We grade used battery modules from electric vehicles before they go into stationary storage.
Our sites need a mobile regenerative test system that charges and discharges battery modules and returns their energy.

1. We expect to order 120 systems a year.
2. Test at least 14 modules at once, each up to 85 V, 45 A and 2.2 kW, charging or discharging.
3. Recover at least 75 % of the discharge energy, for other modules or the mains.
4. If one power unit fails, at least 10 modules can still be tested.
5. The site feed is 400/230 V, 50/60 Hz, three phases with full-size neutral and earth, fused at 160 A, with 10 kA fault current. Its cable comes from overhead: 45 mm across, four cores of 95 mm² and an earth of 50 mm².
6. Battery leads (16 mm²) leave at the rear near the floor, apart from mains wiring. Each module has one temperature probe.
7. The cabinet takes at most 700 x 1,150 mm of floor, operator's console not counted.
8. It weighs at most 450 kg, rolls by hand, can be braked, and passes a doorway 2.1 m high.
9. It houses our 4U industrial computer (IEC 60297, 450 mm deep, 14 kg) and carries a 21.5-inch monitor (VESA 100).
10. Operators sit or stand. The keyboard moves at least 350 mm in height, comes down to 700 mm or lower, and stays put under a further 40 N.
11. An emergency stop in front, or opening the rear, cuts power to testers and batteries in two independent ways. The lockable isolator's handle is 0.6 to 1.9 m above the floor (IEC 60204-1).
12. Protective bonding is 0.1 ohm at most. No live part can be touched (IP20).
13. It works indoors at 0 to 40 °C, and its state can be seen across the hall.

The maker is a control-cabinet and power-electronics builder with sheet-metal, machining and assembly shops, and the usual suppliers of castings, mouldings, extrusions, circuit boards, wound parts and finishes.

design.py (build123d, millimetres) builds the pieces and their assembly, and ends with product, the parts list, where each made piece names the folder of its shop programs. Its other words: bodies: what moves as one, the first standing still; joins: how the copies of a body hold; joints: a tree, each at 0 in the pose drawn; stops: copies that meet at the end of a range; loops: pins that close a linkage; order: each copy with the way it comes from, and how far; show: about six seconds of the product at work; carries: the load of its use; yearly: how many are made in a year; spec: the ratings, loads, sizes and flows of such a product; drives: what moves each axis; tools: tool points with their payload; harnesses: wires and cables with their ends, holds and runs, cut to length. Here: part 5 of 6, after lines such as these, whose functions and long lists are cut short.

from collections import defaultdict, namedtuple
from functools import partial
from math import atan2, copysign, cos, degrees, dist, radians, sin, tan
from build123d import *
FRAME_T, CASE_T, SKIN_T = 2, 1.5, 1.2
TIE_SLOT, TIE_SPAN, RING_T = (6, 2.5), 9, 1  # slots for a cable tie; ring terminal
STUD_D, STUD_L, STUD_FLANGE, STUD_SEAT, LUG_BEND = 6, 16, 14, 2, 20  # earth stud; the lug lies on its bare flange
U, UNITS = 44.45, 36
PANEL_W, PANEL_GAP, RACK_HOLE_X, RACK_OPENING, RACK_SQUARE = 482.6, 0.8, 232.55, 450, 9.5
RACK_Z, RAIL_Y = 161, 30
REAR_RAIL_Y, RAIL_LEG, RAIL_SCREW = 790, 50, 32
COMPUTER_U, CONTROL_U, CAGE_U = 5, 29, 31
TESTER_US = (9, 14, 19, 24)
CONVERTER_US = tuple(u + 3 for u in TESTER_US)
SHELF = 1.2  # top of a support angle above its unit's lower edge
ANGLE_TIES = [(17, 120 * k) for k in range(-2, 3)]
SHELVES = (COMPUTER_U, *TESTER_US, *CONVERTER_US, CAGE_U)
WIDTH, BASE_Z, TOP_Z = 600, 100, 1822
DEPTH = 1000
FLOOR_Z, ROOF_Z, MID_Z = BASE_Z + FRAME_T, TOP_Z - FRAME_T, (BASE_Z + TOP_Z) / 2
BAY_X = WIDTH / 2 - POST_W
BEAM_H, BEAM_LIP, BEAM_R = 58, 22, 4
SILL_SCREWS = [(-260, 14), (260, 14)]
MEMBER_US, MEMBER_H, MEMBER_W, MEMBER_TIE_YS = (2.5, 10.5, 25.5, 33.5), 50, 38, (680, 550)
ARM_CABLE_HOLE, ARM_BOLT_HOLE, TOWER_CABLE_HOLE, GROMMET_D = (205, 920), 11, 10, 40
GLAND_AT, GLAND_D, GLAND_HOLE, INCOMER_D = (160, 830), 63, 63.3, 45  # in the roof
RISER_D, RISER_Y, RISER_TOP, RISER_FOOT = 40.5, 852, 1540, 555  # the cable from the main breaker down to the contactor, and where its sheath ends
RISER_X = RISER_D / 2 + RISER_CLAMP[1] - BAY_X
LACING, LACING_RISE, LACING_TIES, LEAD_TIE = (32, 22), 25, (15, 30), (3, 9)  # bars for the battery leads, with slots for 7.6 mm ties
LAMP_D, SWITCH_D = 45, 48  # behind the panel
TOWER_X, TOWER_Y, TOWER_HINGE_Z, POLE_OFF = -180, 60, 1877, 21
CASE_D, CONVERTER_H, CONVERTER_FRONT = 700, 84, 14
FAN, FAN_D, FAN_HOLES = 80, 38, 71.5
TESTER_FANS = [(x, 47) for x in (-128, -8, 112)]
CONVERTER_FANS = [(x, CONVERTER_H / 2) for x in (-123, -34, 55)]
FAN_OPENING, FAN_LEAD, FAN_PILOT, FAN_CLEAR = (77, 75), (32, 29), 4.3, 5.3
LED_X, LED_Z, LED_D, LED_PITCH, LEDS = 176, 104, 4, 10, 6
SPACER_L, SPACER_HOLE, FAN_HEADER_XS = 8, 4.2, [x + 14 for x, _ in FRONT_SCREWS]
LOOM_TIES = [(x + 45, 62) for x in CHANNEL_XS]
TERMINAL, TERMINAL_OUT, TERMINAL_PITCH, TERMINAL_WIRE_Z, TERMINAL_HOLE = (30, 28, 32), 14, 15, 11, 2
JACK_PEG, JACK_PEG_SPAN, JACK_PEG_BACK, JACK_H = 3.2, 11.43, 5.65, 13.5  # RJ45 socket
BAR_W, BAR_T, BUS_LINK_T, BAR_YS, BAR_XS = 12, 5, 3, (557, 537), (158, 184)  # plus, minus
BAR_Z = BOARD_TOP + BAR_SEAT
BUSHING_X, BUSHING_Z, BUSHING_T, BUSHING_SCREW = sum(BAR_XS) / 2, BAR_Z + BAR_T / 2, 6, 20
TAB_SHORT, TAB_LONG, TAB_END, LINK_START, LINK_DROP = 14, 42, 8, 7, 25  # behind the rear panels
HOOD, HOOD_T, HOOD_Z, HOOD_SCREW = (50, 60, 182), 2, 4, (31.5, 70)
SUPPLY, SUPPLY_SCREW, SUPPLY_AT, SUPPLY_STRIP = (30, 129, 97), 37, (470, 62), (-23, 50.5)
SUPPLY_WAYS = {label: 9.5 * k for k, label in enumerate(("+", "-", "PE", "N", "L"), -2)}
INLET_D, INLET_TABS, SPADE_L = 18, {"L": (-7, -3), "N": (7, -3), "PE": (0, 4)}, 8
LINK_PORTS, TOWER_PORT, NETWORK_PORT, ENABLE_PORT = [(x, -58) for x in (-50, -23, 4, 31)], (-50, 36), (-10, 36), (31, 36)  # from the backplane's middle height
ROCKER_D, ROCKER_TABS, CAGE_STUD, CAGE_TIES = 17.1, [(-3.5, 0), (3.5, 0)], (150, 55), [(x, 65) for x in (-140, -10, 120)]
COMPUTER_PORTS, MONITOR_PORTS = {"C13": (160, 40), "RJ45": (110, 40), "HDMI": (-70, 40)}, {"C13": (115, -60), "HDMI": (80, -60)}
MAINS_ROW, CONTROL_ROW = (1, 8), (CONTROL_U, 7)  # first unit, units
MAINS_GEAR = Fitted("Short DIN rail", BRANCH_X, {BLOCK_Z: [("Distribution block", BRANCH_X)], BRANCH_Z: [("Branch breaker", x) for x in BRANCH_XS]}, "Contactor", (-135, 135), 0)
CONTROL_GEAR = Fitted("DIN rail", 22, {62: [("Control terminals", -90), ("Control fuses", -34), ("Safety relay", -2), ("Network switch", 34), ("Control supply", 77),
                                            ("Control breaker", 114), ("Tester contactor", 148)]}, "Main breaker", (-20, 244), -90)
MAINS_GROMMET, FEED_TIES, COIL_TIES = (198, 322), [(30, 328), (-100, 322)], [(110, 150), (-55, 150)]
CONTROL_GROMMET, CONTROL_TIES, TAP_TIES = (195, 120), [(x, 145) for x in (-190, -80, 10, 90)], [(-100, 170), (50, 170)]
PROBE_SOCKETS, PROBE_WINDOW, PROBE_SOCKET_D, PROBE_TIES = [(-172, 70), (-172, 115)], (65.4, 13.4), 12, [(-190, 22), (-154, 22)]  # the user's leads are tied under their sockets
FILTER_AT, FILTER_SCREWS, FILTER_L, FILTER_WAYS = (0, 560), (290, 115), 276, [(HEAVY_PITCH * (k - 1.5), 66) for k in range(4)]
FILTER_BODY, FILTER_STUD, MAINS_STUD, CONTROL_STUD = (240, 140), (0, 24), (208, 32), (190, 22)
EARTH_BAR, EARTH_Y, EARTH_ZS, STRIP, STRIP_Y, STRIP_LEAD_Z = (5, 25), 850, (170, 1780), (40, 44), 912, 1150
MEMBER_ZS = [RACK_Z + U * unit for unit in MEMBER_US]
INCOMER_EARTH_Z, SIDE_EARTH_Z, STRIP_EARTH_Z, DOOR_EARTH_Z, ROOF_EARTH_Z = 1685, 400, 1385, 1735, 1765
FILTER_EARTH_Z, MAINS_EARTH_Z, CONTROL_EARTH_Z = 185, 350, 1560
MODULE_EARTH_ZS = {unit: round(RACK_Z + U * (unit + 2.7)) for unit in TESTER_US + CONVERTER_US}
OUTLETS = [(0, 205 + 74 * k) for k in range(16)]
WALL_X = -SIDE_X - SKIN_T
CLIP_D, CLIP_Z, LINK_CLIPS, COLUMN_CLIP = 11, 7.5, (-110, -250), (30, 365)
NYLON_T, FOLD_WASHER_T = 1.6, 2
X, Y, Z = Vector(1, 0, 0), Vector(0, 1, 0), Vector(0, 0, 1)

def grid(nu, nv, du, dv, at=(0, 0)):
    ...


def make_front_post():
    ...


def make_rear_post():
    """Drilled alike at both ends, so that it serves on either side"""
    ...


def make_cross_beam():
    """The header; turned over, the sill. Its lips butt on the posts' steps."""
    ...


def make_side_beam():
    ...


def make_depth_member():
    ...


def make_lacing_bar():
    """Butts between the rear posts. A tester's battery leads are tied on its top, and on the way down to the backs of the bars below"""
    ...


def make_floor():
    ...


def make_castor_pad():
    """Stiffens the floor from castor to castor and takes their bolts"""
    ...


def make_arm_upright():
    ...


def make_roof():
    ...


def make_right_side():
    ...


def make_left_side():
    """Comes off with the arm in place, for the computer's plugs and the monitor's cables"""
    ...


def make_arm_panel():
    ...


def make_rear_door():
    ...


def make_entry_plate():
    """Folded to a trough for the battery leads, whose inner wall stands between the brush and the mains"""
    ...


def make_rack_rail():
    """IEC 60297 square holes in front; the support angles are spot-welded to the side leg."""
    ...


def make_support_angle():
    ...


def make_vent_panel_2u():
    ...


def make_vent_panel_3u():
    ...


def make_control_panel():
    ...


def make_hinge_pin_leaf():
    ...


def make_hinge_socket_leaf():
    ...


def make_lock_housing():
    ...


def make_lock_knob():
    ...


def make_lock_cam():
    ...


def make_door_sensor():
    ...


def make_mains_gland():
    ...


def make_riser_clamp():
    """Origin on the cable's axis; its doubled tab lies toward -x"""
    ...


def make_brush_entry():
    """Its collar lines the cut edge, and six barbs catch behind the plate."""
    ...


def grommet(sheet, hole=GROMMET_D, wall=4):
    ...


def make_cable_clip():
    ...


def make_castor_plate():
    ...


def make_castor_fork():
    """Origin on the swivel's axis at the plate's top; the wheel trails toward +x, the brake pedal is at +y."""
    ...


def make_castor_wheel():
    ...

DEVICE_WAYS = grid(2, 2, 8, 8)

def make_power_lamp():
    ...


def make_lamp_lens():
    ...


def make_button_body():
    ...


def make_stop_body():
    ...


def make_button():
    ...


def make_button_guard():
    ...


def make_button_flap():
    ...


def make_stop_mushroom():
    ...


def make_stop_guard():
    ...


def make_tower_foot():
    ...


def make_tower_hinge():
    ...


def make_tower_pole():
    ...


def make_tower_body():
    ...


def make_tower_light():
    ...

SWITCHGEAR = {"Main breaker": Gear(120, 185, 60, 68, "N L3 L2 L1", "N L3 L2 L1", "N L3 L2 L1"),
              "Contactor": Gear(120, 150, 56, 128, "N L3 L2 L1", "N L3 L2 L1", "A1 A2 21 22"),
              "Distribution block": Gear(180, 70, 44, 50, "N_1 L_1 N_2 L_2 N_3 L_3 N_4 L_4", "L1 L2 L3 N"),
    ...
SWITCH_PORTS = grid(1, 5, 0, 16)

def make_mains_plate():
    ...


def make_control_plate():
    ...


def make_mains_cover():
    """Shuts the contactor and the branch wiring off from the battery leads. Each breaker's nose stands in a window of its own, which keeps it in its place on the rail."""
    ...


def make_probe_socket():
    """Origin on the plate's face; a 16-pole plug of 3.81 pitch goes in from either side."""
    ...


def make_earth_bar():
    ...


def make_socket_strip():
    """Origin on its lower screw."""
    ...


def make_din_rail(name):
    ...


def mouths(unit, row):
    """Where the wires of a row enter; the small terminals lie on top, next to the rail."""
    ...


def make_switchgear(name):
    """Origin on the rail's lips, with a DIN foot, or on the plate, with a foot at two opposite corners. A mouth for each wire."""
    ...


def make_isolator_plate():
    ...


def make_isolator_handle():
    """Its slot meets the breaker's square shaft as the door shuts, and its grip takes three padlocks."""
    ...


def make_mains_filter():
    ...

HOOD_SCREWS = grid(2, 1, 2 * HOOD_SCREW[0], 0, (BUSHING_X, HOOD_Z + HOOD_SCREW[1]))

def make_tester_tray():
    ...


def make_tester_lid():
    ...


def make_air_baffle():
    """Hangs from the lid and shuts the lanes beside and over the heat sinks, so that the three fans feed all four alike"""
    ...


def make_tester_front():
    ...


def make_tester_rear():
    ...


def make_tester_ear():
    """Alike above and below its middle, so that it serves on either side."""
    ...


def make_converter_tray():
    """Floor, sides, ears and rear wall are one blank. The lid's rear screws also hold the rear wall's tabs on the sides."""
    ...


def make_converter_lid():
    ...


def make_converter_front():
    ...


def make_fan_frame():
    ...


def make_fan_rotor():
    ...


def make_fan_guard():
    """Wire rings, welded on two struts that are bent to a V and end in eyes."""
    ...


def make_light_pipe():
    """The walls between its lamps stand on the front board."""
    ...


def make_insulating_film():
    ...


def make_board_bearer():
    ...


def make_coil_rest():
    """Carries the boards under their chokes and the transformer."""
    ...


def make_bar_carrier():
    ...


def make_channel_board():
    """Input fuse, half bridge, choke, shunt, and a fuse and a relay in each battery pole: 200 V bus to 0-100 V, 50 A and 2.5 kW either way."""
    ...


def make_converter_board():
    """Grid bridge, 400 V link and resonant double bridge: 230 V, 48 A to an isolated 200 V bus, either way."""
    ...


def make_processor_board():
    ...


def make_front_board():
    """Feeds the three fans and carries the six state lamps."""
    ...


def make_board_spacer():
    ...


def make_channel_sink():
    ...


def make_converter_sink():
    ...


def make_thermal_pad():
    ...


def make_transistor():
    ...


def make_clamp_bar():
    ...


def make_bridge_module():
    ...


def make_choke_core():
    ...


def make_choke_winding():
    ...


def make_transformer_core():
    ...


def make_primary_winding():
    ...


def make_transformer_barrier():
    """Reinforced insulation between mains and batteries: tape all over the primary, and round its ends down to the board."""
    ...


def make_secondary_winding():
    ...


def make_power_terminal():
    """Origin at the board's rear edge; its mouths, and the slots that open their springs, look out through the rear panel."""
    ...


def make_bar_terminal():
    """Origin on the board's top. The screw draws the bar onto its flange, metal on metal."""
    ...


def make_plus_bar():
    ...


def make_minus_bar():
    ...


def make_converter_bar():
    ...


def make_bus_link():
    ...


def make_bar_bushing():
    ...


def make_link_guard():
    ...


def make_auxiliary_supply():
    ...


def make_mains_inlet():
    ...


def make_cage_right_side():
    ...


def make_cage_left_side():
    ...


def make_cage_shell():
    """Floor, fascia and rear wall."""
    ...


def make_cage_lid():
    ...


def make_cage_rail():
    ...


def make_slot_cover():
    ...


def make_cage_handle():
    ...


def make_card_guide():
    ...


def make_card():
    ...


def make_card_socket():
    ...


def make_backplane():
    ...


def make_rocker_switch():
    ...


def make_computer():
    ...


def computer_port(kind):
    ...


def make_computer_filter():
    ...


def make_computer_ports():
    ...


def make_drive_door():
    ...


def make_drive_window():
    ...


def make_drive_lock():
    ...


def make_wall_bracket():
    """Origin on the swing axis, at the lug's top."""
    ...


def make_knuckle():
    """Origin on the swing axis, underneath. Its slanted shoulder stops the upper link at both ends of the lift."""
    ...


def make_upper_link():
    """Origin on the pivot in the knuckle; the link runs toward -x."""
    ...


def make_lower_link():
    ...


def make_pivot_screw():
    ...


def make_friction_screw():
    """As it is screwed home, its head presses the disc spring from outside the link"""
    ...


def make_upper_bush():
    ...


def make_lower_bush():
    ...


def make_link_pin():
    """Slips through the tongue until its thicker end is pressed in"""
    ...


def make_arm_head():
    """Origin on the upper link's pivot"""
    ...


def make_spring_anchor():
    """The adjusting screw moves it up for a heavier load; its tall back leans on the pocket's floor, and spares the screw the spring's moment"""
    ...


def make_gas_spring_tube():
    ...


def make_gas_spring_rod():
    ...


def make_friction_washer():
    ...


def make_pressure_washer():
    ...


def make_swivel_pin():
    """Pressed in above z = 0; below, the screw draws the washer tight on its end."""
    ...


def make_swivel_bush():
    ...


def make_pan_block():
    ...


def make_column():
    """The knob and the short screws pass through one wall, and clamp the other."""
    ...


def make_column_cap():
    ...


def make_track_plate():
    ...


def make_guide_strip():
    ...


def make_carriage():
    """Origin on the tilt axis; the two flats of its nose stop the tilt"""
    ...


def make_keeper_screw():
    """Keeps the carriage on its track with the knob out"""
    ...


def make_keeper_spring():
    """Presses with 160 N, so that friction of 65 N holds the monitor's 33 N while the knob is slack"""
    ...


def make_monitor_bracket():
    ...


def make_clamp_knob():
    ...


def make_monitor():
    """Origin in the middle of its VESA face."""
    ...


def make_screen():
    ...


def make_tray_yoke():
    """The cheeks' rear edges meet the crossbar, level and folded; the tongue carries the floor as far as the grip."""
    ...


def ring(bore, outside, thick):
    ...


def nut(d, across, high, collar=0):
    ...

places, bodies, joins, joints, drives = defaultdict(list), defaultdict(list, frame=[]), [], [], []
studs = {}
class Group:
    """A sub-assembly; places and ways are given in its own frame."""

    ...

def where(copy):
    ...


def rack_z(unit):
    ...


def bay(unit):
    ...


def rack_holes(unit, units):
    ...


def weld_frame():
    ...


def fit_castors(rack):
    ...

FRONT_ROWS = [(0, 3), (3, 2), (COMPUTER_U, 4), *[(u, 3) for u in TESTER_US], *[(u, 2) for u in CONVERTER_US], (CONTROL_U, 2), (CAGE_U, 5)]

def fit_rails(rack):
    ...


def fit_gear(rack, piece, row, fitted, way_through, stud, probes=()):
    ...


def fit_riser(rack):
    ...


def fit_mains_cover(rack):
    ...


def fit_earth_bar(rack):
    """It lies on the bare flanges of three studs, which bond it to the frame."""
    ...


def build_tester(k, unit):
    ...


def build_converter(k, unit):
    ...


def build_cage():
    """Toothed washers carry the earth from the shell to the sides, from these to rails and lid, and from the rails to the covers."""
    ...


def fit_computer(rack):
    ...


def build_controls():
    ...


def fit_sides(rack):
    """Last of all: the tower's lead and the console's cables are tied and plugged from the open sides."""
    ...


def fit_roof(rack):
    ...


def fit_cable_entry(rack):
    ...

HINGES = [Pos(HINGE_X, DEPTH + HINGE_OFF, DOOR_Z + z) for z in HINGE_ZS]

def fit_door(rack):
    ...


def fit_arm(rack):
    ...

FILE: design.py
def build_rack():
    rack = weld_frame()
    rack.put("Hinge pin leaf", HINGES, Y, weld="Rear post-2")
    fit_castors(rack)
    rack.seat("Frame screw", Z, FLOOR_Z + BEAM_H, SILL_SCREWS)
    fit_rails(rack)
    rack.put("Mains filter", Pos(*FILTER_AT, FLOOR_Z), Z, 80)
    rack.seat("Earth nut", X, FILTER_AT[0] + FILTER_BODY[0] / 2 + STUD_SEAT + RING_T, [(FILTER_AT[1] + FILTER_STUD[0], FLOOR_Z + FILTER_STUD[1])])
    rack.seat("Frame screw", Z, FLOOR_Z + 2, grid(2, 2, *FILTER_SCREWS, FILTER_AT))
    fit_gear(rack, "Mains plate", MAINS_ROW, MAINS_GEAR, MAINS_GROMMET, MAINS_STUD)
    fit_gear(rack, "Control plate", CONTROL_ROW, CONTROL_GEAR, CONTROL_GROMMET, CONTROL_STUD, PROBE_SOCKETS)
    fit_riser(rack)
    fit_earth_bar(rack)
    fit_computer(rack)
    for k, (tester, converter) in enumerate(zip(TESTER_US, CONVERTER_US), 1):
        rack.take(build_tester(k, tester), -Y, 800)
        rack.take(build_converter(k, converter), -Y, 800)
        links = Group(f"links {k}", bay(tester) * Pos(Y=CASE_D))
        way_in = [[0, 100, 0], [0, 0, LACING_RISE], [0, DEPTH - CASE_D, 0]]  # between two lacing bars
        links.step(links.place("Bus link", [Pos(x, 0, BAR_Z + BAR_T) for x in BAR_XS]), path=way_in)
        for y, rise in ((TAB_LONG, 0), (TAB_SHORT, 3 * U)):
            links.seat("Link bolt", Z, BAR_Z + BAR_T + BUS_LINK_T + rise, [(x, y) for x in BAR_XS], 12)
        links.step(links.place("Link guard", Pos(BUSHING_X, 0, HOOD_Z)), path=way_in)
        links.seat("Case screw", Y, HOOD_T, HOOD_SCREWS)
        rack.steps += links.steps
    rack.put("Socket strip", Pos(BAY_X, STRIP_Y, MEMBER_ZS[0]), Z, TOP_Z)
    rack.seat("Frame screw", -X, BAY_X - FRAME_T, [(STRIP_Y, MEMBER_ZS[0]), (STRIP_Y, MEMBER_ZS[-1])])
    fit_cable_entry(rack)
    rack.take(build_cage(), -Y, 360)
    rack.put("Vent panel 3U", Pos(0, RAIL_Y, rack_z(0)), -Y, 50)
    rack.put("Vent panel 2U", [Pos(0, RAIL_Y, rack_z(3))] + [Pos(0, RAIL_Y - CASE_T, rack_z(u)) for u in CONVERTER_US], -Y, 50)
    rack.take(build_controls(), -Y, 90)
    for unit, units in FRONT_ROWS:
        clamped = CASE_T if unit in (0, 3, CONTROL_U) else 2 * CASE_T if unit in CONVERTER_US else FRAME_T
        rack.seat("Rack screw", -Y, RAIL_Y - clamped, rack_holes(unit, units), 50)
    fit_mains_cover(rack)
    fit_roof(rack)
    fit_door(rack)
    loops = fit_arm(rack)
    fit_sides(rack)
    return rack.steps, loops


order, loops = build_rack()


# ======== Wiring ========

CHANNEL_PINS = ["+24V", "GND", "CANH", "CANL", "ENABLE", "ADDRESS"]
FRONT_PINS = ["+24V", "GND", "TACHO1", "TACHO2", "TACHO3", *[f"LAMP{k}" for k in range(1, LEDS + 1)]]
TOWER_PINS = ["+24V", "RED", "AMBER", "GREEN"]
COLOURS = {"L": "brown", "L1": "brown", "L2": "black", "L3": "grey", "N": "blue", "PE": "green-yellow", "+24V": "red", "GND": "black", "0V": "black", "CANH": "yellow", "CANL": "green"}
PHASE_AMPS, BRANCH_PHASES, BRANCH_AMPS = {"L1": 106, "L2": 53, "L3": 59, "N": 150}, ("L1", "L2", "L3", "L1"), 53  # on low mains; the neutral: when the bays on L1 charge and the others feed back
CORD, PATCH, VIDEO = {"kind": "3x0.75 mains cable", "d": 5.7}, {"kind": "Cat6 screened", "d": 5}, {"kind": "HDMI cable", "d": 5}
harnesses = []


def on(copy, *xyz):
    """A point of that copy, in the product's frame."""
    return [round(v, 2) for v in (where(copy) * Pos(*xyz)).position]


def toward(copy, way):
    return [round(v, 4) for v in (Rot(*where(copy).orientation) * Pos(way)).position]


def end(copy, by, at, out, row=None):
    return {"on": copy, "by": by, "at": on(copy, *at), "out": toward(copy, out)} | ({"row": toward(copy, row)} if row else {})


def terminals(copy, by, pins, out):
    middle = [sum(values) / len(pins) for values in zip(*pins.values())]
    return end(copy, by, middle, out) | {"pins": {label: on(copy, *at) for label, at in pins.items()}}


def gear(copy, row, labels):
    ways = mouths(SWITCHGEAR[copy.rsplit("-", 1)[0]], row)
    return terminals(copy, "ferrule", {label: ways[label] for label in labels.split()}, -Z if row == "bottom" else Z)


def supply_strip(copy, labels):
    return terminals(copy, "ferrule", {label: (*SUPPLY_STRIP, SUPPLY_WAYS[label]) for label in labels.split()}, Y)


def earth_lug(stud, out):
    """Its barrel is bent off the panel."""
    lug = end(studs[stud], "ring M6", (0, 0, STUD_SEAT), X, Z)
    return lug | {"out": [round(v, 3) for v in out * cos(radians(LUG_BEND)) + Vector(lug["row"]) * sin(radians(LUG_BEND))]}


def earth_way(z, out, screw=6):
    return end("Earth bar-1", f"ring M{screw}", (-EARTH_BAR[0], 0, z - EARTH_ZS[0]), out, -X)


def header(board, ref):
    return {"board": board, "ref": ref}


def tie(copy, at, along):
    return {"tie": copy, "at": list(at), "along": list(along)}


def breakout(at, along):
    return {"at": list(at), "along": list(along)}


def wire(net, a, b, size, amps=0):
    return [net, a, b, f"{size} {COLOURS.get(net.split('>')[0].split()[0], 'white')}"] + [amps] * (amps > 0)


def covered(cover, *via):
    return {"via": list(via), "cover": cover}


def harness(name, after, ends, runs, **words):
    harnesses.append({"name": name, "after": after, "ends": ends, "runs": runs, **words})


def lead(name, after, a, b, via, holds=None, cover=None, **words):
    """A harness of two ends."""
    harness(name, after, {"a": a, "b": b}, [covered(cover, "a", *via, "b") if cover else ["a", *via, "b"]], holds=holds or {}, **words)


def strand(name, after, net, size, amps, a, b, *corners, long=0):
    """One heavy wire, bent by hand round corners that give its length."""
    harness(name, after, {"a": a, "b": b}, [{"via": ["a", long, *map(list, corners), "b"], "dressed": True}],
            wires=[wire(net, *[f"{key}.{next(iter(e.get('pins', '1')))}" for key, e in zip("ab", (a, b))], f"{size} mm2 flex", amps)])


def cable(kind, a="a", b="b", **words):
    return kind | {"from": a, "to": b, **words}


def cord(amps, a="a", b="b"):
    return cable(CORD, a, b, cores=[[net, str(pin), str(pin), COLOURS[net], amps * (net != "PE")] for pin, net in enumerate(("L", "N", "PE"), 1)])


def wire_fan(name, after, fan, plug, tacho, via):
    wires = [wire(net, f"a.{pin}", f"b.{pin}", "AWG24", 0.5 * (pin < 3)) for pin, net in enumerate(("+24V", "GND", f"TACHO{tacho}"), 1)]
    lead(name, after, end(fan, "lead", (FAN_LEAD[0], FAN_D, FAN_LEAD[1]), Y, X), plug, via, wires=wires)


def wire_supply(name, after, supply, board, via, amps, holds=None):
    lead(f"{name} 24 V", after, supply_strip(supply, "+ -"), header(board, "J1"), via, holds, "twisted",
         wires=[wire("+24V_IN", "a.+", "b.1", "AWG18", amps), wire("GND", "a.-", "b.2", "AWG18", amps)])


def inlet_wiring(number, stud):
    """The ends round an inlet, and its neutral and earth."""
    tabs = {label: (x, -INLET_D - SPADE_L, z) for label, (x, z) in INLET_TABS.items()}
    ends = {"inlet": terminals(f"Mains inlet-{number}", "spade 4.8", tabs, -Y), "supply": supply_strip(f"Auxiliary supply-{number}", "L N PE"), "stud": earth_lug(stud, X)}
    return ends, [wire("N", "inlet.N", "supply.N", "1.5 mm2", 0.6), wire("PE", "inlet.PE", "stud.1", "1.5 mm2"), wire("PE", "stud.1", "supply.PE", "1.5 mm2")]


def wire_tester(k):
    name, after, tray, processor, front = f"Tester {k}", f"@tester {k} front", f"Tester tray-{k}", f"Processor board-{k}", f"Front board-{k}"
    at = partial(on, tray)
    for n, ((x, _), plug_x) in enumerate(zip(TESTER_FANS[::-1], FAN_HEADER_XS[::-1]), 1):
        wire_fan(f"{name} fan {n}", after, f"Fan frame-{6 * k - 2 - n}", header(front, f"J{n + 1}"), n, [75, at((x + FAN_LEAD[0] + plug_x) / 2, 60, 88)])
    lead(f"{name} front", after, header(processor, "J6"), header(front, "J1"), [170, at(192, 120, 75), at(180, 60, 95)],
         wires=[wire(net, f"a.{pin}", f"b.{pin}", "AWG24", 1.5 * (pin < 3)) for pin, net in enumerate(FRONT_PINS, 1)])

    ends, holds, runs, wires = {}, {"t5": breakout(at(150, 100, 40), Y)}, [], []
    for n, (x, y) in enumerate(LOOM_TIES, 1):
        ends |= {f"c{n}": header(f"Channel board-{4 * k - 4 + n}", "J1"), f"p{n}": header(processor, f"J{n + 1}") | {"keyed": "numbered, and by length"}}
        holds[f"t{n}"] = tie(tray, at(x, y, CASE_T + 4.5), X)
        runs += [covered("twisted", *run) for run in ([f"c{n}", 110, at(x - 30, 108, 42), f"t{n}"], [f"t{n}", 88 if n < 4 else 65, f"t{n + 1}"], ["t5", 20 + 15 * n, f"p{n}"])]
        wires += [wire(net.replace("ADDRESS", f"ADDRESS>PLACE{n}"), f"c{n}.{pin}", f"p{n}.{pin}", "AWG24", 0.3 * (pin < 3)) for pin, net in enumerate(CHANNEL_PINS, 1)]
    harness(f"{name} channels", after, ends, runs, holds=holds, wires=wires)

    supply = f"Auxiliary supply-{k}"
    wire_supply(name, after, supply, processor, [160, at(178, 550, 48), "tape", 130], 2.5, {"tape": {"by": "tape", "on": supply} | breakout(on(supply, -SUPPLY[0] - 2.6, -40, -10), Y)})
    ends, wires = inlet_wiring(k, f"tester {k} inlet")
    harness(f"{name} mains", f"@tester {k} rear", ends, [["inlet", 57, "y"], ["stud", 100, at(145, 675, 70), "y"], covered("sleeve", "y", 120, "supply")],
            holds={"y": breakout(at(125, 615, 85), Y)}, wires=wires + [wire("L", "inlet.L", "supply.L", "1.5 mm2", 0.6)])


def wire_converter(k):
    for n, (x, _) in enumerate(CONVERTER_FANS, 1):
        wire_fan(f"Converter {k} fan {n}", f"@converter {k} power stage", f"Fan frame-{6 * k - 3 + n}", header(f"Converter board-{k}", f"J{n}"), n,
                 [105, on(f"Converter tray-{k}", x + 40, 110, 62)])


def wire_cage():
    shell, number = "Cage shell-1", len(TESTER_US) + 1
    at, after = partial(on, shell), f"Mains inlet-{number}"
    wire_supply("Cage", after, f"Auxiliary supply-{number}", "Backplane-1", [195, at(110, 215, 105)], 0.5)
    ends, wires = inlet_wiring(number, "cage shell")
    ends["switch"] = terminals("Rocker switch-1", "spade 4.8", {str(pin): (x, y, -ROCKER_D) for pin, (x, y) in enumerate(ROCKER_TABS, 1)}, -Z)
    holds = {"y": breakout(at(160, 222, 110), Y)} | {f"t{n}": tie(shell, at(x, y, CASE_T + 3.5), X) for n, (x, y) in enumerate(CAGE_TIES, 1)}
    runs = [["inlet", 65, "y"], ["stud", 120, at(180, 280, 70), "y"], ["y", 70, "supply"], covered("sleeve", "y", 220, at(160, 110, 35), "t3", 131, "t2", 131, "t1", 80, "switch")]
    harness("Cage mains", after, ends, runs, holds=holds, wires=wires + [wire("L", "inlet.L", "switch.1", "1.5 mm2", 0.2), wire("L on", "switch.2", "supply.L", "1.5 mm2", 0.2)])


def plate_ties(plate, key, points, sizes):
    return {f"{key}{n}": tie(plate, on(plate, x, FRAME_T + d / 2, z), X) for n, ((x, z), d) in enumerate(zip(points, sizes), 1)}


def wire_mains_plate():
    after = "@mains plate"
    for k, (net, amps) in enumerate(PHASE_AMPS.items()):
        for side, device, state in ((-1, "Contactor-1", "switched"), (1, "Distribution block-1", "filtered")):
            a, b = gear(device, "bottom", net), end("Mains filter-1", "ferrule", (side * FILTER_L / 2, *FILTER_WAYS[3 - k]), X * side)
            (x, y, _), (_, depth, z), lane = a["at"], b["at"], side * (FILTER_L / 2 + 47 + 17 * k)
            strand(f"{net} {state}", after, f"{net} {state}", 95, amps, a, b, (x, y, z), (lane, 675 + 8 * k, z), (lane, depth, z))
    for k, phase in enumerate(BRANCH_PHASES, 1):
        for net, pole in ((phase, "L"), ("N", "N")):
            a, b = gear("Distribution block-1", "top", f"{pole}_{k}"), gear(f"Branch breaker-{k}", "bottom", pole)
            strand(f"Branch {k} {pole}", after, f"{net} filtered", 25, BRANCH_AMPS, a, b, long=round(dist(a["at"], b["at"])) - 9)


def heavy_cores():
    return [[net, str(pin), str(pin), COLOURS[net], amps] for pin, (net, amps) in enumerate(PHASE_AMPS.items(), 1)]


def sleeved_tail(net, *via):
    return covered(f"{COLOURS[net]} sleeve", *via)


def wire_incomer():
    ends = {"grid": {"by": "open", "at": on("Mains gland-1", 0, 0, 66), "out": list(-Z)}, "strip": {"by": "strip", "at": on("Mains gland-1", 0, 0, -20), "along": list(-Z)},
            "PE": earth_way(INCOMER_EARTH_Z, (Z - X).normalized(), 8)}
    runs, wires = [["grid", 40, "gland", 46, "strip"], ["strip", 210, [170, 895, 1760], "PE"]], [wire("PE", "strip.5", "PE.1", "50 mm2 flex")]
    for (net, pin, _, _, amps), long in zip(heavy_cores(), (120, 144, 174, 206)):
        ends[net] = gear("Main breaker-1", "bottom", net)
        runs.append(sleeved_tail(net, "strip", long, net))
        wires.append(wire(net, f"strip.{pin}", f"{net}.{net}", "95 mm2 flex", amps))
    harness("Incomer", "@roof", ends, runs, holds={"gland": {"by": "Mains gland-1"} | breakout(on("Mains gland-1", 0, 0, 26), Z)}, wires=wires,
            cables=[cable({"kind": "5x95 cable", "d": INCOMER_D}, "grid", "strip", cores=heavy_cores() + [["PE", "5", "5", f"{COLOURS['PE']} 50 mm2", 0]])])


def wire_riser():
    """A sheathed cable from the main breaker down the left wall; its lower tails lie under the mains cover."""
    ends = {name: {"by": "strip", "at": [RISER_X, RISER_Y, z], "along": list(way)} for name, z, way in (("top", RISER_TOP, Z), ("foot", RISER_FOOT, -Z))}
    (low, high), cores, wires = MEMBER_ZS[1:3], heavy_cores(), []
    runs = [["top", round(RISER_TOP - high, 1), "clamp2", round(high - low, 1), "clamp1", round(low - RISER_FOOT, 1), "foot"]]
    for name, device, tails in (("top", "Main breaker-1", (272, 238, 206, 176)), ("foot", "Contactor-1", (218, 191, 168, 150))):
        for (net, pin, _, _, amps), long in zip(cores, tails):
            ends[f"{name} {net}"] = gear(device, "top", net)
            runs.append(sleeved_tail(net, name, long, f"{name} {net}"))
            wires.append(wire(net, f"{name}.{pin}", f"{name} {net}.{net}", "95 mm2 flex", amps))
    harness("Riser", "Riser clamp-1", ends, runs, holds={f"clamp{n}": {"by": f"Riser clamp-{n}"} | breakout(on(f"Riser clamp-{n}", 0, 0, 0), Z) for n in (1, 2)},
            cables=[cable({"kind": "4x95 cable", "d": RISER_D}, "top", "foot", cores=cores)], wires=wires)
    lead("Control tap", "@control plate", gear("Main breaker-1", "small", "L3 N"), gear("Control breaker-1", "top", "L N"), [125, [-160, 800, 1640], "t1", 151, "t2", 105], plate_ties("Control plate-1", "t", TAP_TIES, (11, 11)), "sleeve",
         wires=[wire("L3", "a.L3", "b.L", "6 mm2 flex", 6), wire("N", "a.N", "b.N", "6 mm2 flex", 6)])


def rail_tie(side, unit, d):
    """Behind the rear rail, or with a negative d before it, round the web beside the middle square hole of that unit."""
    y = REAR_RAIL_Y + d / 2 + (0.5 if d > 0 else -0.5 - FRAME_T)
    return tie(f"Rack rail-{3 + side}", (side * (RACK_OPENING / 2 + 1.4), y, rack_z(unit + 0.5)), Z)


def angle_tie(side, unit, place, d):
    """On a support angle, or with a negative d under it."""
    copy = f"Support angle-{SHELVES.index(unit) + 1 + len(SHELVES) * (side > 0)}"
    return tie(copy, on(copy, ANGLE_TIES[place][0], -side * ANGLE_TIES[place][1], SHELF - FRAME_T * (d < 0) + 0.55 * d), Y)


def wire_feeds():
    """Along the top of the mains plate under its cover, then up the left rail in a sleeve."""
    ends, holds, wires = {}, plate_ties("Mains plate-1", "f", FEED_TIES, (22, 31)), []
    runs = [covered("ties", "f1", 132, "f2"), covered("braid", "f2", 205, [-216, 807, 538], "t1")]
    for k, (phase, unit, d, tail) in enumerate(zip(BRANCH_PHASES, CONVERTER_US, (31, 27, 22, 19), (87, 141, 70, 121)), 1):
        holds[f"t{k}"] = rail_tie(-1, unit - 2, d)
        if k > 1:
            holds[f"m{k}"] = rail_tie(-1, unit - 4, d)
            runs.append(covered("braid", f"t{k - 1}", 134, f"m{k}", 90, f"t{k}"))
        terminal, poles = f"Power terminal-{k}", {pole: (x, TERMINAL_OUT, z) for pole, (x, z) in zip("NL", grid(2, 1, TERMINAL_PITCH, 0, (0, TERMINAL_WIRE_Z)))}
        ends |= {f"q{k}": gear(f"Branch breaker-{k}", "top", "L N"), f"c{k}": terminals(terminal, "ferrule", poles, Y)}
        runs += [[f"q{k}", tail, "f2" if k < 3 else "f1"], covered("braid", f"t{k}", 165, on(terminal, -20, 75, -5), f"c{k}")]
        wires += [wire(f"{net} branch {k}", f"q{k}.{pole}", f"c{k}.{pole}", "25 mm2 flex", BRANCH_AMPS) for net, pole in ((phase, "L"), ("N", "N"))]
    harness("Converter feeds", FITTED, ends, runs, holds=holds, wires=wires)


def earth_lead(name, after, size, a, b, *via):
    lead(f"{name.capitalize()} earth", after, a, b, via, wires=[wire("PE", "a.1", "b.1", f"{size} mm2 flex")])


def wire_earths():
    x, y = BAY_X - EARTH_BAR[0] - 20, EARTH_Y
    case = end("Mains filter-1", "ring M6", (FILTER_BODY[0] / 2 + STUD_SEAT, *FILTER_STUD), Y, X)
    earth_lead("filter", "Earth bar-1", 25, case, earth_way(FILTER_EARTH_Z, -Y), 305, [140, 680, 130], [225, 780, 145])
    earth_lead("mains plate", "Earth bar-1", 25, earth_lug("mains plate", Z), earth_way(MAINS_EARTH_Z, -Z), 120)
    earth_lead("control plate", "Earth bar-1", 6, earth_lug("control plate", X), earth_way(CONTROL_EARTH_Z, -Z), 112)
    for kind, units, out, rise in (("tester", TESTER_US, X, 0), ("converter", CONVERTER_US, Z, 32)):
        for k, unit in enumerate(units, 1):
            lug, z = earth_lug(f"{kind} {k}", out), MODULE_EARTH_ZS[unit]
            earth_lead(f"{kind} {k}", f"@{kind} {k}", 16, lug, earth_way(z, -Z), 225, [135, 765, lug["at"][2] + rise], [x, y, z - 45])
    for panel, out, way, via in (("left side", Z, earth_lug("frame", -Z), [172, [-272, 905, 545]]), ("right side", -Y, earth_way(SIDE_EARTH_Z, -Y), [140, [265, 805, 390]]),
                                 ("roof", -Y, earth_way(ROOF_EARTH_Z, Z), [95]), ("rear door", -X, earth_way(DOOR_EARTH_Z, Y), [300, [170, 935, 1715]])):
        earth_lead(panel, f"@{panel}", 6, earth_lug(panel, out), way, *via)


def outlet(k):
    return end("Socket strip-1", "C13", (-STRIP[0], *OUTLETS[k]), -X, Y)


def inlet(number):
    return end(f"Mains inlet-{number}", "C13", (0, 3, 0), Y, X)


def wire_cords():
    """The strip's middle outlets, which feed the testers, are a circuit of their own behind the tester contactor."""
    plate = partial(on, "Control plate-1")
    ends = {"breaker": gear("Control breaker-1", "bottom", "L N"), "live": gear("Tester contactor-1", "bottom", "6"), "switched": gear("Tester contactor-1", "top", "5"),
            "strip": end("Socket strip-1", "lead", (-STRIP[0] / 2, -STRIP[1] / 2, STRIP_LEAD_Z), -Y, X), "earth": earth_way(STRIP_EARTH_Z, Z)}
    runs = ["breaker", 100, "y"], ["live", 72, "y"], ["switched", 195, plate(182, 75, 70), "y"], ["y", 68, "strip"]
    harness("Socket strip feed", FITTED, ends, [covered("sleeve", *run) for run in runs] + [["earth", 55, "strip"]],
            holds={"y": breakout(plate(185, 60, -28), X)},
            wires=[wire("L", "breaker.L", "strip.1", "1.5 mm2", 3), wire("L", "breaker.L", "live.6", "1.5 mm2", 3), wire("L testers", "switched.5", "strip.2", "1.5 mm2", 3),
                   wire("N", "breaker.N", "strip.3", "1.5 mm2", 6), wire("PE", "earth.1", "strip.4", "1.5 mm2")])
    for k in range(1, len(TESTER_US) + 1):
        lead(f"Tester {k} cord", FITTED, outlet(3 * k), inlet(k), [180], cables=[cord(0.6)])
    holds = {f"t{n}": tie(f"Depth member-{2 * len(MEMBER_US)}", (BAY_X - 0.55 * CORD["d"], y, MEMBER_ZS[-1]), Y) for n, y in enumerate(MEMBER_TIE_YS, 1)}
    lead("Cage cord", FITTED, outlet(-1), inlet(len(TESTER_US) + 1), [335, [135, 890, 1610], plate(CONTROL_GROMMET[0], 0, CONTROL_GROMMET[1] + 12), "t1", 131, "t2", 215], holds, cables=[cord(0.2)])
    lead("Control supply cord", FITTED, outlet(-3), gear("Control supply-1", "bottom", "L N PE"), [180, [100, 895, 1395]],
         cables=[cable(CORD, cores=[[net, pin, net, *rest] for net, pin, _, *rest in cord(0.7)["cores"]])])


def wire_probes():
    """From the backplane to the two sockets in the control plate."""
    ends, runs, cables = {}, [covered("ties", "t3", 121, "t4")], []
    for n, (card, inner, outer) in enumerate((("A", 300, 138), ("B", 312, 152)), 1):
        ends |= {f"cage{n}": header("Backplane-1", f"J{n + 8}") | {"keyed": "numbered as the logger cards are"},
                 f"plate{n}": end(f"Probe socket-{n}", "pluggable 3.81 16", (0, -PROBE_SOCKET_D, 0), -Y, X) | {"keyed": "numbered, and by length"}}
        runs += [[f"cage{n}", inner, "t3"], ["t4", outer, f"plate{n}"]]
        cores = [[f"PROBE{card}{(pin + 1) // 2}" if pin % 2 else "GND", str(pin), str(pin), "white" if pin % 2 else "black", 0.001] for pin in range(1, 17)]
        cables.append(cable({"kind": "16x0.14 screened cable", "d": 6.9}, f"cage{n}", f"plate{n}", cores=cores))
    harness("Probe leads", "@card cage", ends, runs, holds={f"t{n}": angle_tie(-1, CAGE_U, n, -14) for n in (3, 4)}, cables=cables)


def wire_controls():
    """The safety circuit and the data cables share one loom: from the panel and the cage through the control plate, and down the right rail.
    A stop reaches the batteries by two ways: ENABLE falls, and the tester contactor takes away the supply of gate drivers and relay coils.
    ENABLE runs through the second contacts of stop and off button, so that it falls even if the safety relay sticks.
    The mirror contacts of both contactors lie in the reset loop, and STOPPED lets the controller find an ENABLE that stays high."""
    plate, backplane = partial(on, "Control plate-1"), "Backplane-1"
    ends = {"supply": gear("Control supply-1", "top", "+ -"), "bridge": gear("Control terminals-1", "top", SWITCHGEAR["Control terminals"].top),
            "relay": gear("Safety relay-1", "top", "A1 A2 S12 S22 S34"), "contacts": gear("Safety relay-1", "small", "13 14 23 24"), "switch": gear("Network switch-1", "top", "+ -"),
            "lower": gear("Safety relay-1", "bottom", "33 34 41 42"), "fuses": gear("Control fuses-1", "top", "P F1 F2 F3"), "testers": gear("Tester contactor-1", "small", "A1 A2 21 22"),
            "contactor": gear("Contactor-1", "small", "A1 A2 21 22"), "door": end("Door interlock-1", "M12 4", (0, -40, 0), -Y, X) | {"after": "Interlock nut-1"},
            "enable": header(backplane, "J7"), "network": end(backplane, "RJ45", (*NETWORK_PORT, -JACK_H), -Z, X),
            "computer": end("Computer-1", "RJ45", computer_port("RJ45"), Y, X)}
    ends |= {f"port{n}": end("Network switch-1", "RJ45", (x, SWITCHGEAR["Network switch"].deep, z), Y, X) for n, (x, z) in enumerate(SWITCH_PORTS[-2:], 1)}
    holds = plate_ties("Control plate-1", "p", CONTROL_TIES, (6, 12, 13, 16)) | plate_ties("Mains plate-1", "k", COIL_TIES, (8, 8))
    holds |= {f"a{n}": angle_tie(1, CAGE_U, n, -d) for n, d in enumerate((8, 8, 8, 16, 16))}
    holds |= {"fork": breakout(plate(CONTROL_GROMMET[0], 30, CONTROL_GROMMET[1]), Y), "cage": breakout((90, 430, rack_z(CAGE_U + 0.8)), X)}
    runs = [["door", 150, [-255, 830, 1575], "p1"], covered("ties", "p1", 111, "p2", 91, "p3", 81, "p4", 175, plate(160, 70, 150), "fork"), ["bridge", 70, "p2"], ["relay", 90, "p3"], ["contacts", 42, "p3"], ["switch", 82, "p3"],
            ["fuses", 98, "p3"], covered("ties", "lower", 240, plate(14, 45, -12), plate(14, 25, 30), plate(14, 25, 110), "p3"), ["testers", 108, "p4"],
            ["supply", 165, "fork"], ["port1", 225, plate(20, 120, 140), "p4"], ["port2", 200, plate(40, 110, 140), "p4"], ["cage", 185, "enable"], ["cage", 190, "network"],
            covered("ties", "a3", 245, "cage"), covered("ties", "fork", 245, plate(CONTROL_GROMMET[0], -10, CONTROL_GROMMET[1]), "a4", 121, "a3", 121, "a2", 121, "a1", 121, "a0")]
    before = "a0"
    for key, copy, deep, labels in (("stop", "Stop body-1", SWITCH_D, "11 12 21 22"), ("on", "Button body-2", SWITCH_D, "13 14"), ("off", "Button body-1", SWITCH_D, "11 12 21 22"), ("lamp", "Power lamp-1", LAMP_D, "X1 X2")):
        ends[key] = terminals(copy, "ferrule", {label: (x, deep, z) for label, (x, z) in zip(labels.split(), DEVICE_WAYS)}, Y)
        holds[f"{key} fork"] = breakout(on(copy, 35, deep + 40, 0), X)
        runs += [covered("spiral", before, 100 if key == "stop" else 95, f"{key} fork"), [f"{key} fork", 58, key]]
        before = f"{key} fork"
    cables, above = [cable(PATCH, "port1", "computer"), cable(PATCH, "port2", "network")], ["fork", 195, plate(205, 70, 60)]
    for k, unit in list(enumerate(TESTER_US, 1))[::-1]:
        ends |= {f"link{k}": header(backplane, f"J{k + 1}") | {"keyed": "numbered as the testers are; each port is a bus of its own"}, f"tester{k}": header(f"Channel board-{4 * k}", "J2")}
        holds |= {f"m{k}": rail_tie(1, unit + 4, 9 + 1.5 * k), f"r{k}": rail_tie(1, unit + 2, 9 + 1.5 * k)}
        runs += [["cage", 210 - 25 * k, f"link{k}"], covered("ties", *above, f"m{k}", 90, f"r{k}"), [f"r{k}", 215, [170, 820, rack_z(unit + 0.6)], f"tester{k}"]]
        cables, above = cables + [cable(PATCH, f"link{k}", f"tester{k}")], [f"r{k}", 134]
        lead(f"Converter {k} link", FITTED, header(f"Channel board-{4 * k - 1}", "J2"), header(f"Converter board-{k}", "J4"), [230, [55, 805, rack_z(unit + 2.3)]], cables=[cable(PATCH)])
    runs += [covered("spiral", "r1", 390, [222, 815, 560], [205, 800, 400], "k1", 166, "k2", 170, [-70, 800, 440], "contactor"), ["r1", 510, [215, 835, 570], on("Mains plate-1", MAINS_GROMMET[0], 0, MAINS_GROMMET[1] + 8), "computer"]]
    plus, minus = "supply.+ relay.A1 fuses.P switch.+ door.1 lamp.X1 on.13", "supply.- relay.A2 contactor.A2 testers.A2 switch.- door.3 lamp.X2 enable.2"
    wires = [wire(net, f"bridge.{row}{n}", pin, "0.75 mm2", 0.5) for net, row, pins in (("+24V", "P", plus), ("GND", "M", minus)) for n, pin in enumerate(pins.split(), 1)]
    wires += [wire(*line.split(), "0.75 mm2", 0.2) for line in (
        "DOOR1 door.4 stop.11", "STOP1 stop.12 off.11", "RUN1 off.12 relay.S12", "DOOR2 door.2 stop.21", "STOP2 stop.22 off.21", "RUN2 off.22 contacts.23", "RUN2 contacts.23 relay.S22",
        "START on.14 testers.21", "OPEN testers.22 contactor.21", "RESET contactor.22 relay.S34", "FUSED1 fuses.F1 contacts.13", "COIL1 contacts.14 contactor.A1",
        "ENABLE contacts.24 enable.1", "FUSED2 fuses.F2 lower.41", "STOPPED lower.42 enable.3", "FUSED3 fuses.F3 lower.33", "COIL2 lower.34 testers.A1")]
    harness("Control loom", FITTED, ends, runs, holds=holds, wires=wires, cables=cables)
    lead("Tower lead", "@signal tower", end("Tower hinge-1", "lead", (0, 0, -40), -Z, X), header(backplane, "J8") | {"fitted_in_place": True},
         [375, [TOWER_X, TOWER_Y, ROOF_Z - 15], [-229, 100, 1760], "t0", 121, "t1", 121, "t2", 350, [-120, 460, 1640]], {f"t{n}": angle_tie(-1, CAGE_U, n, 5.2) for n in range(3)},
         cables=[cable({"kind": "4x0.34 cable", "d": 5.2}, cores=[[net, str(pin), str(pin), colour, 0.1] for pin, (net, colour) in enumerate(zip(TOWER_PINS, ("grey", "red", "orange", "green")), 1)])])

def wire_console():
    """The computer's cord, and the monitor's cord and video cable, which run behind the arm."""
    shelf = CONVERTER_US[1]
    ends = {"outlet1": outlet(0), "outlet2": outlet(1)}
    for by in ("C13", "HDMI"):
        ends |= {f"computer {by}": end("Computer-1", by, computer_port(by), Y, X), f"monitor {by}": end("Monitor-1", by, (MONITOR_PORTS[by][0], 0, MONITOR_PORTS[by][1]), Y, X)}
    holds = {"pair": breakout(on("Mains plate-1", MAINS_GROMMET[0] - 10, 45, MAINS_GROMMET[1] - 6), Y), "part": breakout((MAINS_GROMMET[0], 690, 490), Y), "join": angle_tie(-1, COMPUTER_U, 4, CLIP_D)}
    holds |= {f"t{n}": angle_tie(-1, shelf, n, -CLIP_D) for n in range(1, 5)} | {f"rail{n}": rail_tie(-1, shelf - n, -CLIP_D) for n in (6, 4, 2)}
    holds |= {f"clip{n}": {"by": f"Cable clip-{n}", "at": on(f"Cable clip-{n}", 0, 0, CLIP_Z), "along": toward(f"Cable clip-{n}", X)} for n in (1, 2, 3)}
    trunk = ["join", 372, [-226, 750, 430], [-224, 772, 570], "rail6", 90, "rail4", 90, "rail2", 165, "t4", 121, "t3", 121, "t2", 121, "t1",
             435, [WALL_X, *ARM_CABLE_HOLE], [-350, 260, 915], [-400, 275, 950], [-430, 205, 985], "clip1", 141, "clip2", 330, [-630, 180, 1165], [-690, 190, 1230], "clip3"]
    runs = [["outlet1", 125, "pair"], ["outlet2", 125, "pair"], ["pair", 165, on("Mains plate-1", MAINS_GROMMET[0], 0, MAINS_GROMMET[1] - 6), "part"], ["part", 190, "computer C13"],
            ["part", 500, [-100, 570, 420], "join"], ["computer HDMI", 240, "join"], covered("grey braid", *trunk),
            ["clip3", 225, [-590, 95, 1400], "monitor C13"], ["clip3", 225, [-610, 80, 1400], "monitor HDMI"]]
    harness("Console", "Mouse-1", ends, runs, holds=holds, cables=[cord(1.3, "outlet1", "computer C13"), cord(0.2, "outlet2", "monitor C13"), cable(VIDEO, "computer HDMI", "monitor HDMI")])


FITTED = "@control panel"
for bay_number in range(1, len(TESTER_US) + 1):
    wire_tester(bay_number)
    wire_converter(bay_number)
for wire_part in (wire_cage, wire_mains_plate, wire_riser, wire_incomer, wire_feeds, wire_earths, wire_cords, wire_probes, wire_controls, wire_console):
    wire_part()


def copies(piece, shape):
    return [place * shape for place in places[piece]]


if __name__ == "__main__":
    assembly = Compound(children=[
        *copies("Floor", make_floor()),  # Floor
        *copies("Castor pad", make_castor_pad()),  # Castor pad
        *copies("Front post", make_front_post()),  # Front post
        *copies("Rear post", make_rear_post()),  # Rear post
        *copies("Side beam", make_side_beam()),  # Side beam
        *copies("Depth member", make_depth_member()),  # Depth member
        *copies("Cross beam", make_cross_beam()),  # Cross beam
        *copies("Arm upright", make_arm_upright()),  # Arm upright
        *copies("Lacing bar", make_lacing_bar()),  # Lacing bar
        *copies("Roof", make_roof()),  # Roof
        *copies("Left side", make_left_side()),  # Left side
        *copies("Arm panel", make_arm_panel()),  # Arm panel
        *copies("Right side", make_right_side()),  # Right side
        *copies("Rear door", make_rear_door()),  # Rear door
        *copies("Entry plate", make_entry_plate()),  # Entry plate
        *copies("Rack rail", make_rack_rail()),  # Rack rail
        *copies("Support angle", make_support_angle()),  # Support angle
        *copies("Vent panel 2U", make_vent_panel_2u()),  # Vent panel 2U
        *copies("Vent panel 3U", make_vent_panel_3u()),  # Vent panel 3U
        *copies("Control panel", make_control_panel()),  # Control panel
        *copies("Hinge pin leaf", make_hinge_pin_leaf()),  # Hinge pin leaf
        *copies("Hinge socket leaf", make_hinge_socket_leaf()),  # Hinge socket leaf
        *copies("Lock housing", make_lock_housing()),  # Lock housing
        *copies("Lock knob", make_lock_knob()),  # Lock knob
        *copies("Lock cam", make_lock_cam()),  # Lock cam
        *copies("Door interlock", make_door_sensor()),  # Door interlock
        *copies("Interlock nut", nut(12, 17, 4)),  # Interlock nut
        *copies("Mains gland", make_mains_gland()),  # Mains gland
        *copies("Gland nut", nut(GLAND_D, 75, 8)),  # Gland nut
        *copies("Brush entry", make_brush_entry()),  # Brush entry
        *copies("Grommet", grommet(SKIN_T)),  # Grommet
        *copies("Plate grommet", grommet(FRAME_T)),  # Plate grommet
        *copies("Tower grommet", grommet(FRAME_T, TOWER_CABLE_HOLE, 2)),  # Tower grommet
        *copies("Cable clip", make_cable_clip()),  # Cable clip
        *copies("Castor plate", make_castor_plate()),  # Castor plate
        *copies("Castor fork", make_castor_fork()),  # Castor fork
        *copies("Castor wheel", make_castor_wheel()),  # Castor wheel
        *copies("Power lamp", make_power_lamp()),  # Power lamp
        *copies("Lamp lens", make_lamp_lens()),  # Lamp lens
        *copies("Button body", make_button_body()),  # Button body
        *copies("Off button", make_button()),  # Off button
        *copies("On button", make_button()),  # On button
        *copies("Button guard", make_button_guard()),  # Button guard
        *copies("Button flap", make_button_flap()),  # Button flap
        *copies("Stop body", make_stop_body()),  # Stop body
        *copies("Stop mushroom", make_stop_mushroom()),  # Stop mushroom
        *copies("Stop guard", make_stop_guard()),  # Stop guard
        *copies("Ring nut", nut(22, 27, 6)),  # Ring nut
        *copies("Tower foot", make_tower_foot()),  # Tower foot
        *copies("Tower hinge", make_tower_hinge()),  # Tower hinge
        *copies("Tower pole", make_tower_pole()),  # Tower pole
        *copies("Tower body", make_tower_body()),  # Tower body
        *copies("Green light", make_tower_light()),  # Green light
        *copies("Amber light", make_tower_light()),  # Amber light
        *copies("Red light", make_tower_light()),  # Red light
        *copies("Mains plate", make_mains_plate()),  # Mains plate
        *copies("Earth bar", make_earth_bar()),  # Earth bar
        *copies("DIN rail", make_din_rail("DIN rail")),  # DIN rail
        *copies("Short DIN rail", make_din_rail("Short DIN rail")),  # Short DIN rail
        *copies("Mains cover", make_mains_cover()),  # Mains cover
        *copies("Riser clamp", make_riser_clamp()),  # Riser clamp
        *copies("Probe socket", make_probe_socket()),  # Probe socket
        *copies("Control plate", make_control_plate()),  # Control plate
        *copies("Socket strip", make_socket_strip()),  # Socket strip
        *copies("Main breaker", make_switchgear("Main breaker")),  # Main breaker
        *copies("Contactor", make_switchgear("Contactor")),  # Contactor
        *copies("Distribution block", make_switchgear("Distribution block")),  # Distribution block
        *copies("Branch breaker", make_switchgear("Branch breaker")),  # Branch breaker
        *copies("Control breaker", make_switchgear("Control breaker")),  # Control breaker
        *copies("Safety relay", make_switchgear("Safety relay")),  # Safety relay
        *copies("Control supply", make_switchgear("Control supply")),  # Control supply
        *copies("Network switch", make_switchgear("Network switch")),  # Network switch
        *copies("Control terminals", make_switchgear("Control terminals")),  # Control terminals
        *copies("Control fuses", make_switchgear("Control fuses")),  # Control fuses
        *copies("Tester contactor", make_switchgear("Tester contactor")),  # Tester contactor
        *copies("Mains filter", make_mains_filter()),  # Mains filter
        *copies("Isolator plate", make_isolator_plate()),  # Isolator plate
        *copies("Isolator handle", make_isolator_handle()),  # Isolator handle
        *copies("Tester tray", make_tester_tray()),  # Tester tray
        *copies("Tester lid", make_tester_lid()),  # Tester lid
        *copies("Air baffle", make_air_baffle()),  # Air baffle
        *copies("Tester front", make_tester_front()),  # Tester front
        *copies("Tester rear", make_tester_rear()),  # Tester rear
        *copies("Tester ear", make_tester_ear()),  # Tester ear
        *copies("Converter tray", make_converter_tray()),  # Converter tray
        *copies("Converter lid", make_converter_lid()),  # Converter lid
        *copies("Converter front", make_converter_front()),  # Converter front
        *copies("Fan frame", make_fan_frame()),  # Fan frame
        *copies("Fan rotor", make_fan_rotor()),  # Fan rotor
        *copies("Fan guard", make_fan_guard()),  # Fan guard
        *copies("Light pipe", make_light_pipe()),  # Light pipe
        *copies("Insulating film", make_insulating_film()),  # Insulating film
        *copies("Board bearer", make_board_bearer()),  # Board bearer
        *copies("Coil rest", make_coil_rest()),  # Coil rest
        *copies("Bar carrier", make_bar_carrier()),  # Bar carrier
        *copies("Channel board", make_channel_board()),  # Channel board
        *copies("Converter board", make_converter_board()),  # Converter board
        *copies("Processor board", make_processor_board()),  # Processor board
        *copies("Front board", make_front_board()),  # Front board
        *copies("Board spacer", make_board_spacer()),  # Board spacer
        *copies("Channel heat sink", make_channel_sink()),  # Channel heat sink
        *copies("Converter heat sink", make_converter_sink()),  # Converter heat sink
        *copies("Thermal pad", make_thermal_pad()),  # Thermal pad
        *copies("Transistor", make_transistor()),  # Transistor
        *copies("Clamp bar", make_clamp_bar()),  # Clamp bar
        *copies("Bridge module", make_bridge_module()),  # Bridge module
        *copies("Choke core", make_choke_core()),  # Choke core
        *copies("Choke winding", make_choke_winding()),  # Choke winding
        *copies("Transformer core", make_transformer_core()),  # Transformer core
        *copies("Primary winding", make_primary_winding()),  # Primary winding
        *copies("Transformer barrier", make_transformer_barrier()),  # Transformer barrier
        *copies("Secondary winding", make_secondary_winding()),  # Secondary winding
        *copies("Power terminal", make_power_terminal()),  # Power terminal
        *copies("Bar terminal", make_bar_terminal()),  # Bar terminal
        *copies("Plus bar", make_plus_bar()),  # Plus bar
        *copies("Minus bar", make_minus_bar()),  # Minus bar
        *copies("Converter bar", make_converter_bar()),  # Converter bar
        *copies("Bus link", make_bus_link()),  # Bus link
        *copies("Bar bushing", make_bar_bushing()),  # Bar bushing
        *copies("Link guard", make_link_guard()),  # Link guard
        *copies("Auxiliary supply", make_auxiliary_supply()),  # Auxiliary supply
        *copies("Mains inlet", make_mains_inlet()),  # Mains inlet
        *copies("Cage shell", make_cage_shell()),  # Cage shell
        *copies("Cage left side", make_cage_left_side()),  # Cage left side
        *copies("Cage right side", make_cage_right_side()),  # Cage right side
        *copies("Cage lid", make_cage_lid()),  # Cage lid
        *copies("Cage rail", make_cage_rail()),  # Cage rail
        *copies("Slot cover", make_slot_cover()),  # Slot cover
        *copies("Cage handle", make_cage_handle()),  # Cage handle
        *copies("Card guide", make_card_guide()),  # Card guide
        *copies("Controller card", make_card()),  # Controller card
        *copies("Logger card", make_card()),  # Logger card
        *copies("Backplane", make_backplane()),  # Backplane
        *copies("Card socket", make_card_socket()),  # Card socket
        *copies("Rocker switch", make_rocker_switch()),  # Rocker switch
        *copies("Computer", make_computer()),  # Computer
        *copies("Computer filter", make_computer_filter()),  # Computer filter
        *copies("Computer ports", make_computer_ports()),  # Computer ports
        *copies("Drive door", make_drive_door()),  # Drive door
        *copies("Drive window", make_drive_window()),  # Drive window
        *copies("Drive lock", make_drive_lock()),  # Drive lock
        *copies("Wall bracket", make_wall_bracket()),  # Wall bracket
        *copies("Knuckle", make_knuckle()),  # Knuckle
        *copies("Upper link", make_upper_link()),  # Upper link
        *copies("Lower link", make_lower_link()),  # Lower link
        *copies("Pivot screw", make_pivot_screw()),  # Pivot screw
        *copies("Friction screw", make_friction_screw()),  # Friction screw
        *copies("Upper bush", make_upper_bush()),  # Upper bush
        *copies("Lower bush", make_lower_bush()),  # Lower bush
        *copies("Link pin", make_link_pin()),  # Link pin
        *copies("Arm head", make_arm_head()),  # Arm head
        *copies("Spring anchor", make_spring_anchor()),  # Spring anchor
        *copies("Gas spring tube", make_gas_spring_tube()),  # Gas spring tube
        *copies("Gas spring rod", make_gas_spring_rod()),  # Gas spring rod
        *copies("Friction washer", make_friction_washer()),  # Friction washer
        *copies("Pressure washer", make_pressure_washer()),  # Pressure washer
        *copies("Swivel pin", make_swivel_pin()),  # Swivel pin
        *copies("Swivel bush", make_swivel_bush()),  # Swivel bush
        *copies("Pan block", make_pan_block()),  # Pan block
        *copies("Column", make_column()),  # Column
        *copies("Column cap", make_column_cap()),  # Column cap
        *copies("Track plate", make_track_plate()),  # Track plate
        *copies("Guide strip", make_guide_strip()),  # Guide strip
        *copies("Carriage", make_carriage()),  # Carriage
        *copies("Keeper screw", make_keeper_screw()),  # Keeper screw
        *copies("Keeper spring", make_keeper_spring()),  # Keeper spring
        *copies("Keeper washer", ring(8.4, 16, NYLON_T)),  # Keeper washer
        *copies("Monitor bracket", make_monitor_bracket()),  # Monitor bracket
        *copies("Clamp knob", make_clamp_knob()),  # Clamp knob
        *copies("Monitor", make_monitor()),  # Monitor
        *copies("Screen", make_screen()),  # Screen
        *copies("Tray yoke", make_tray_yoke()),  # Tray yoke
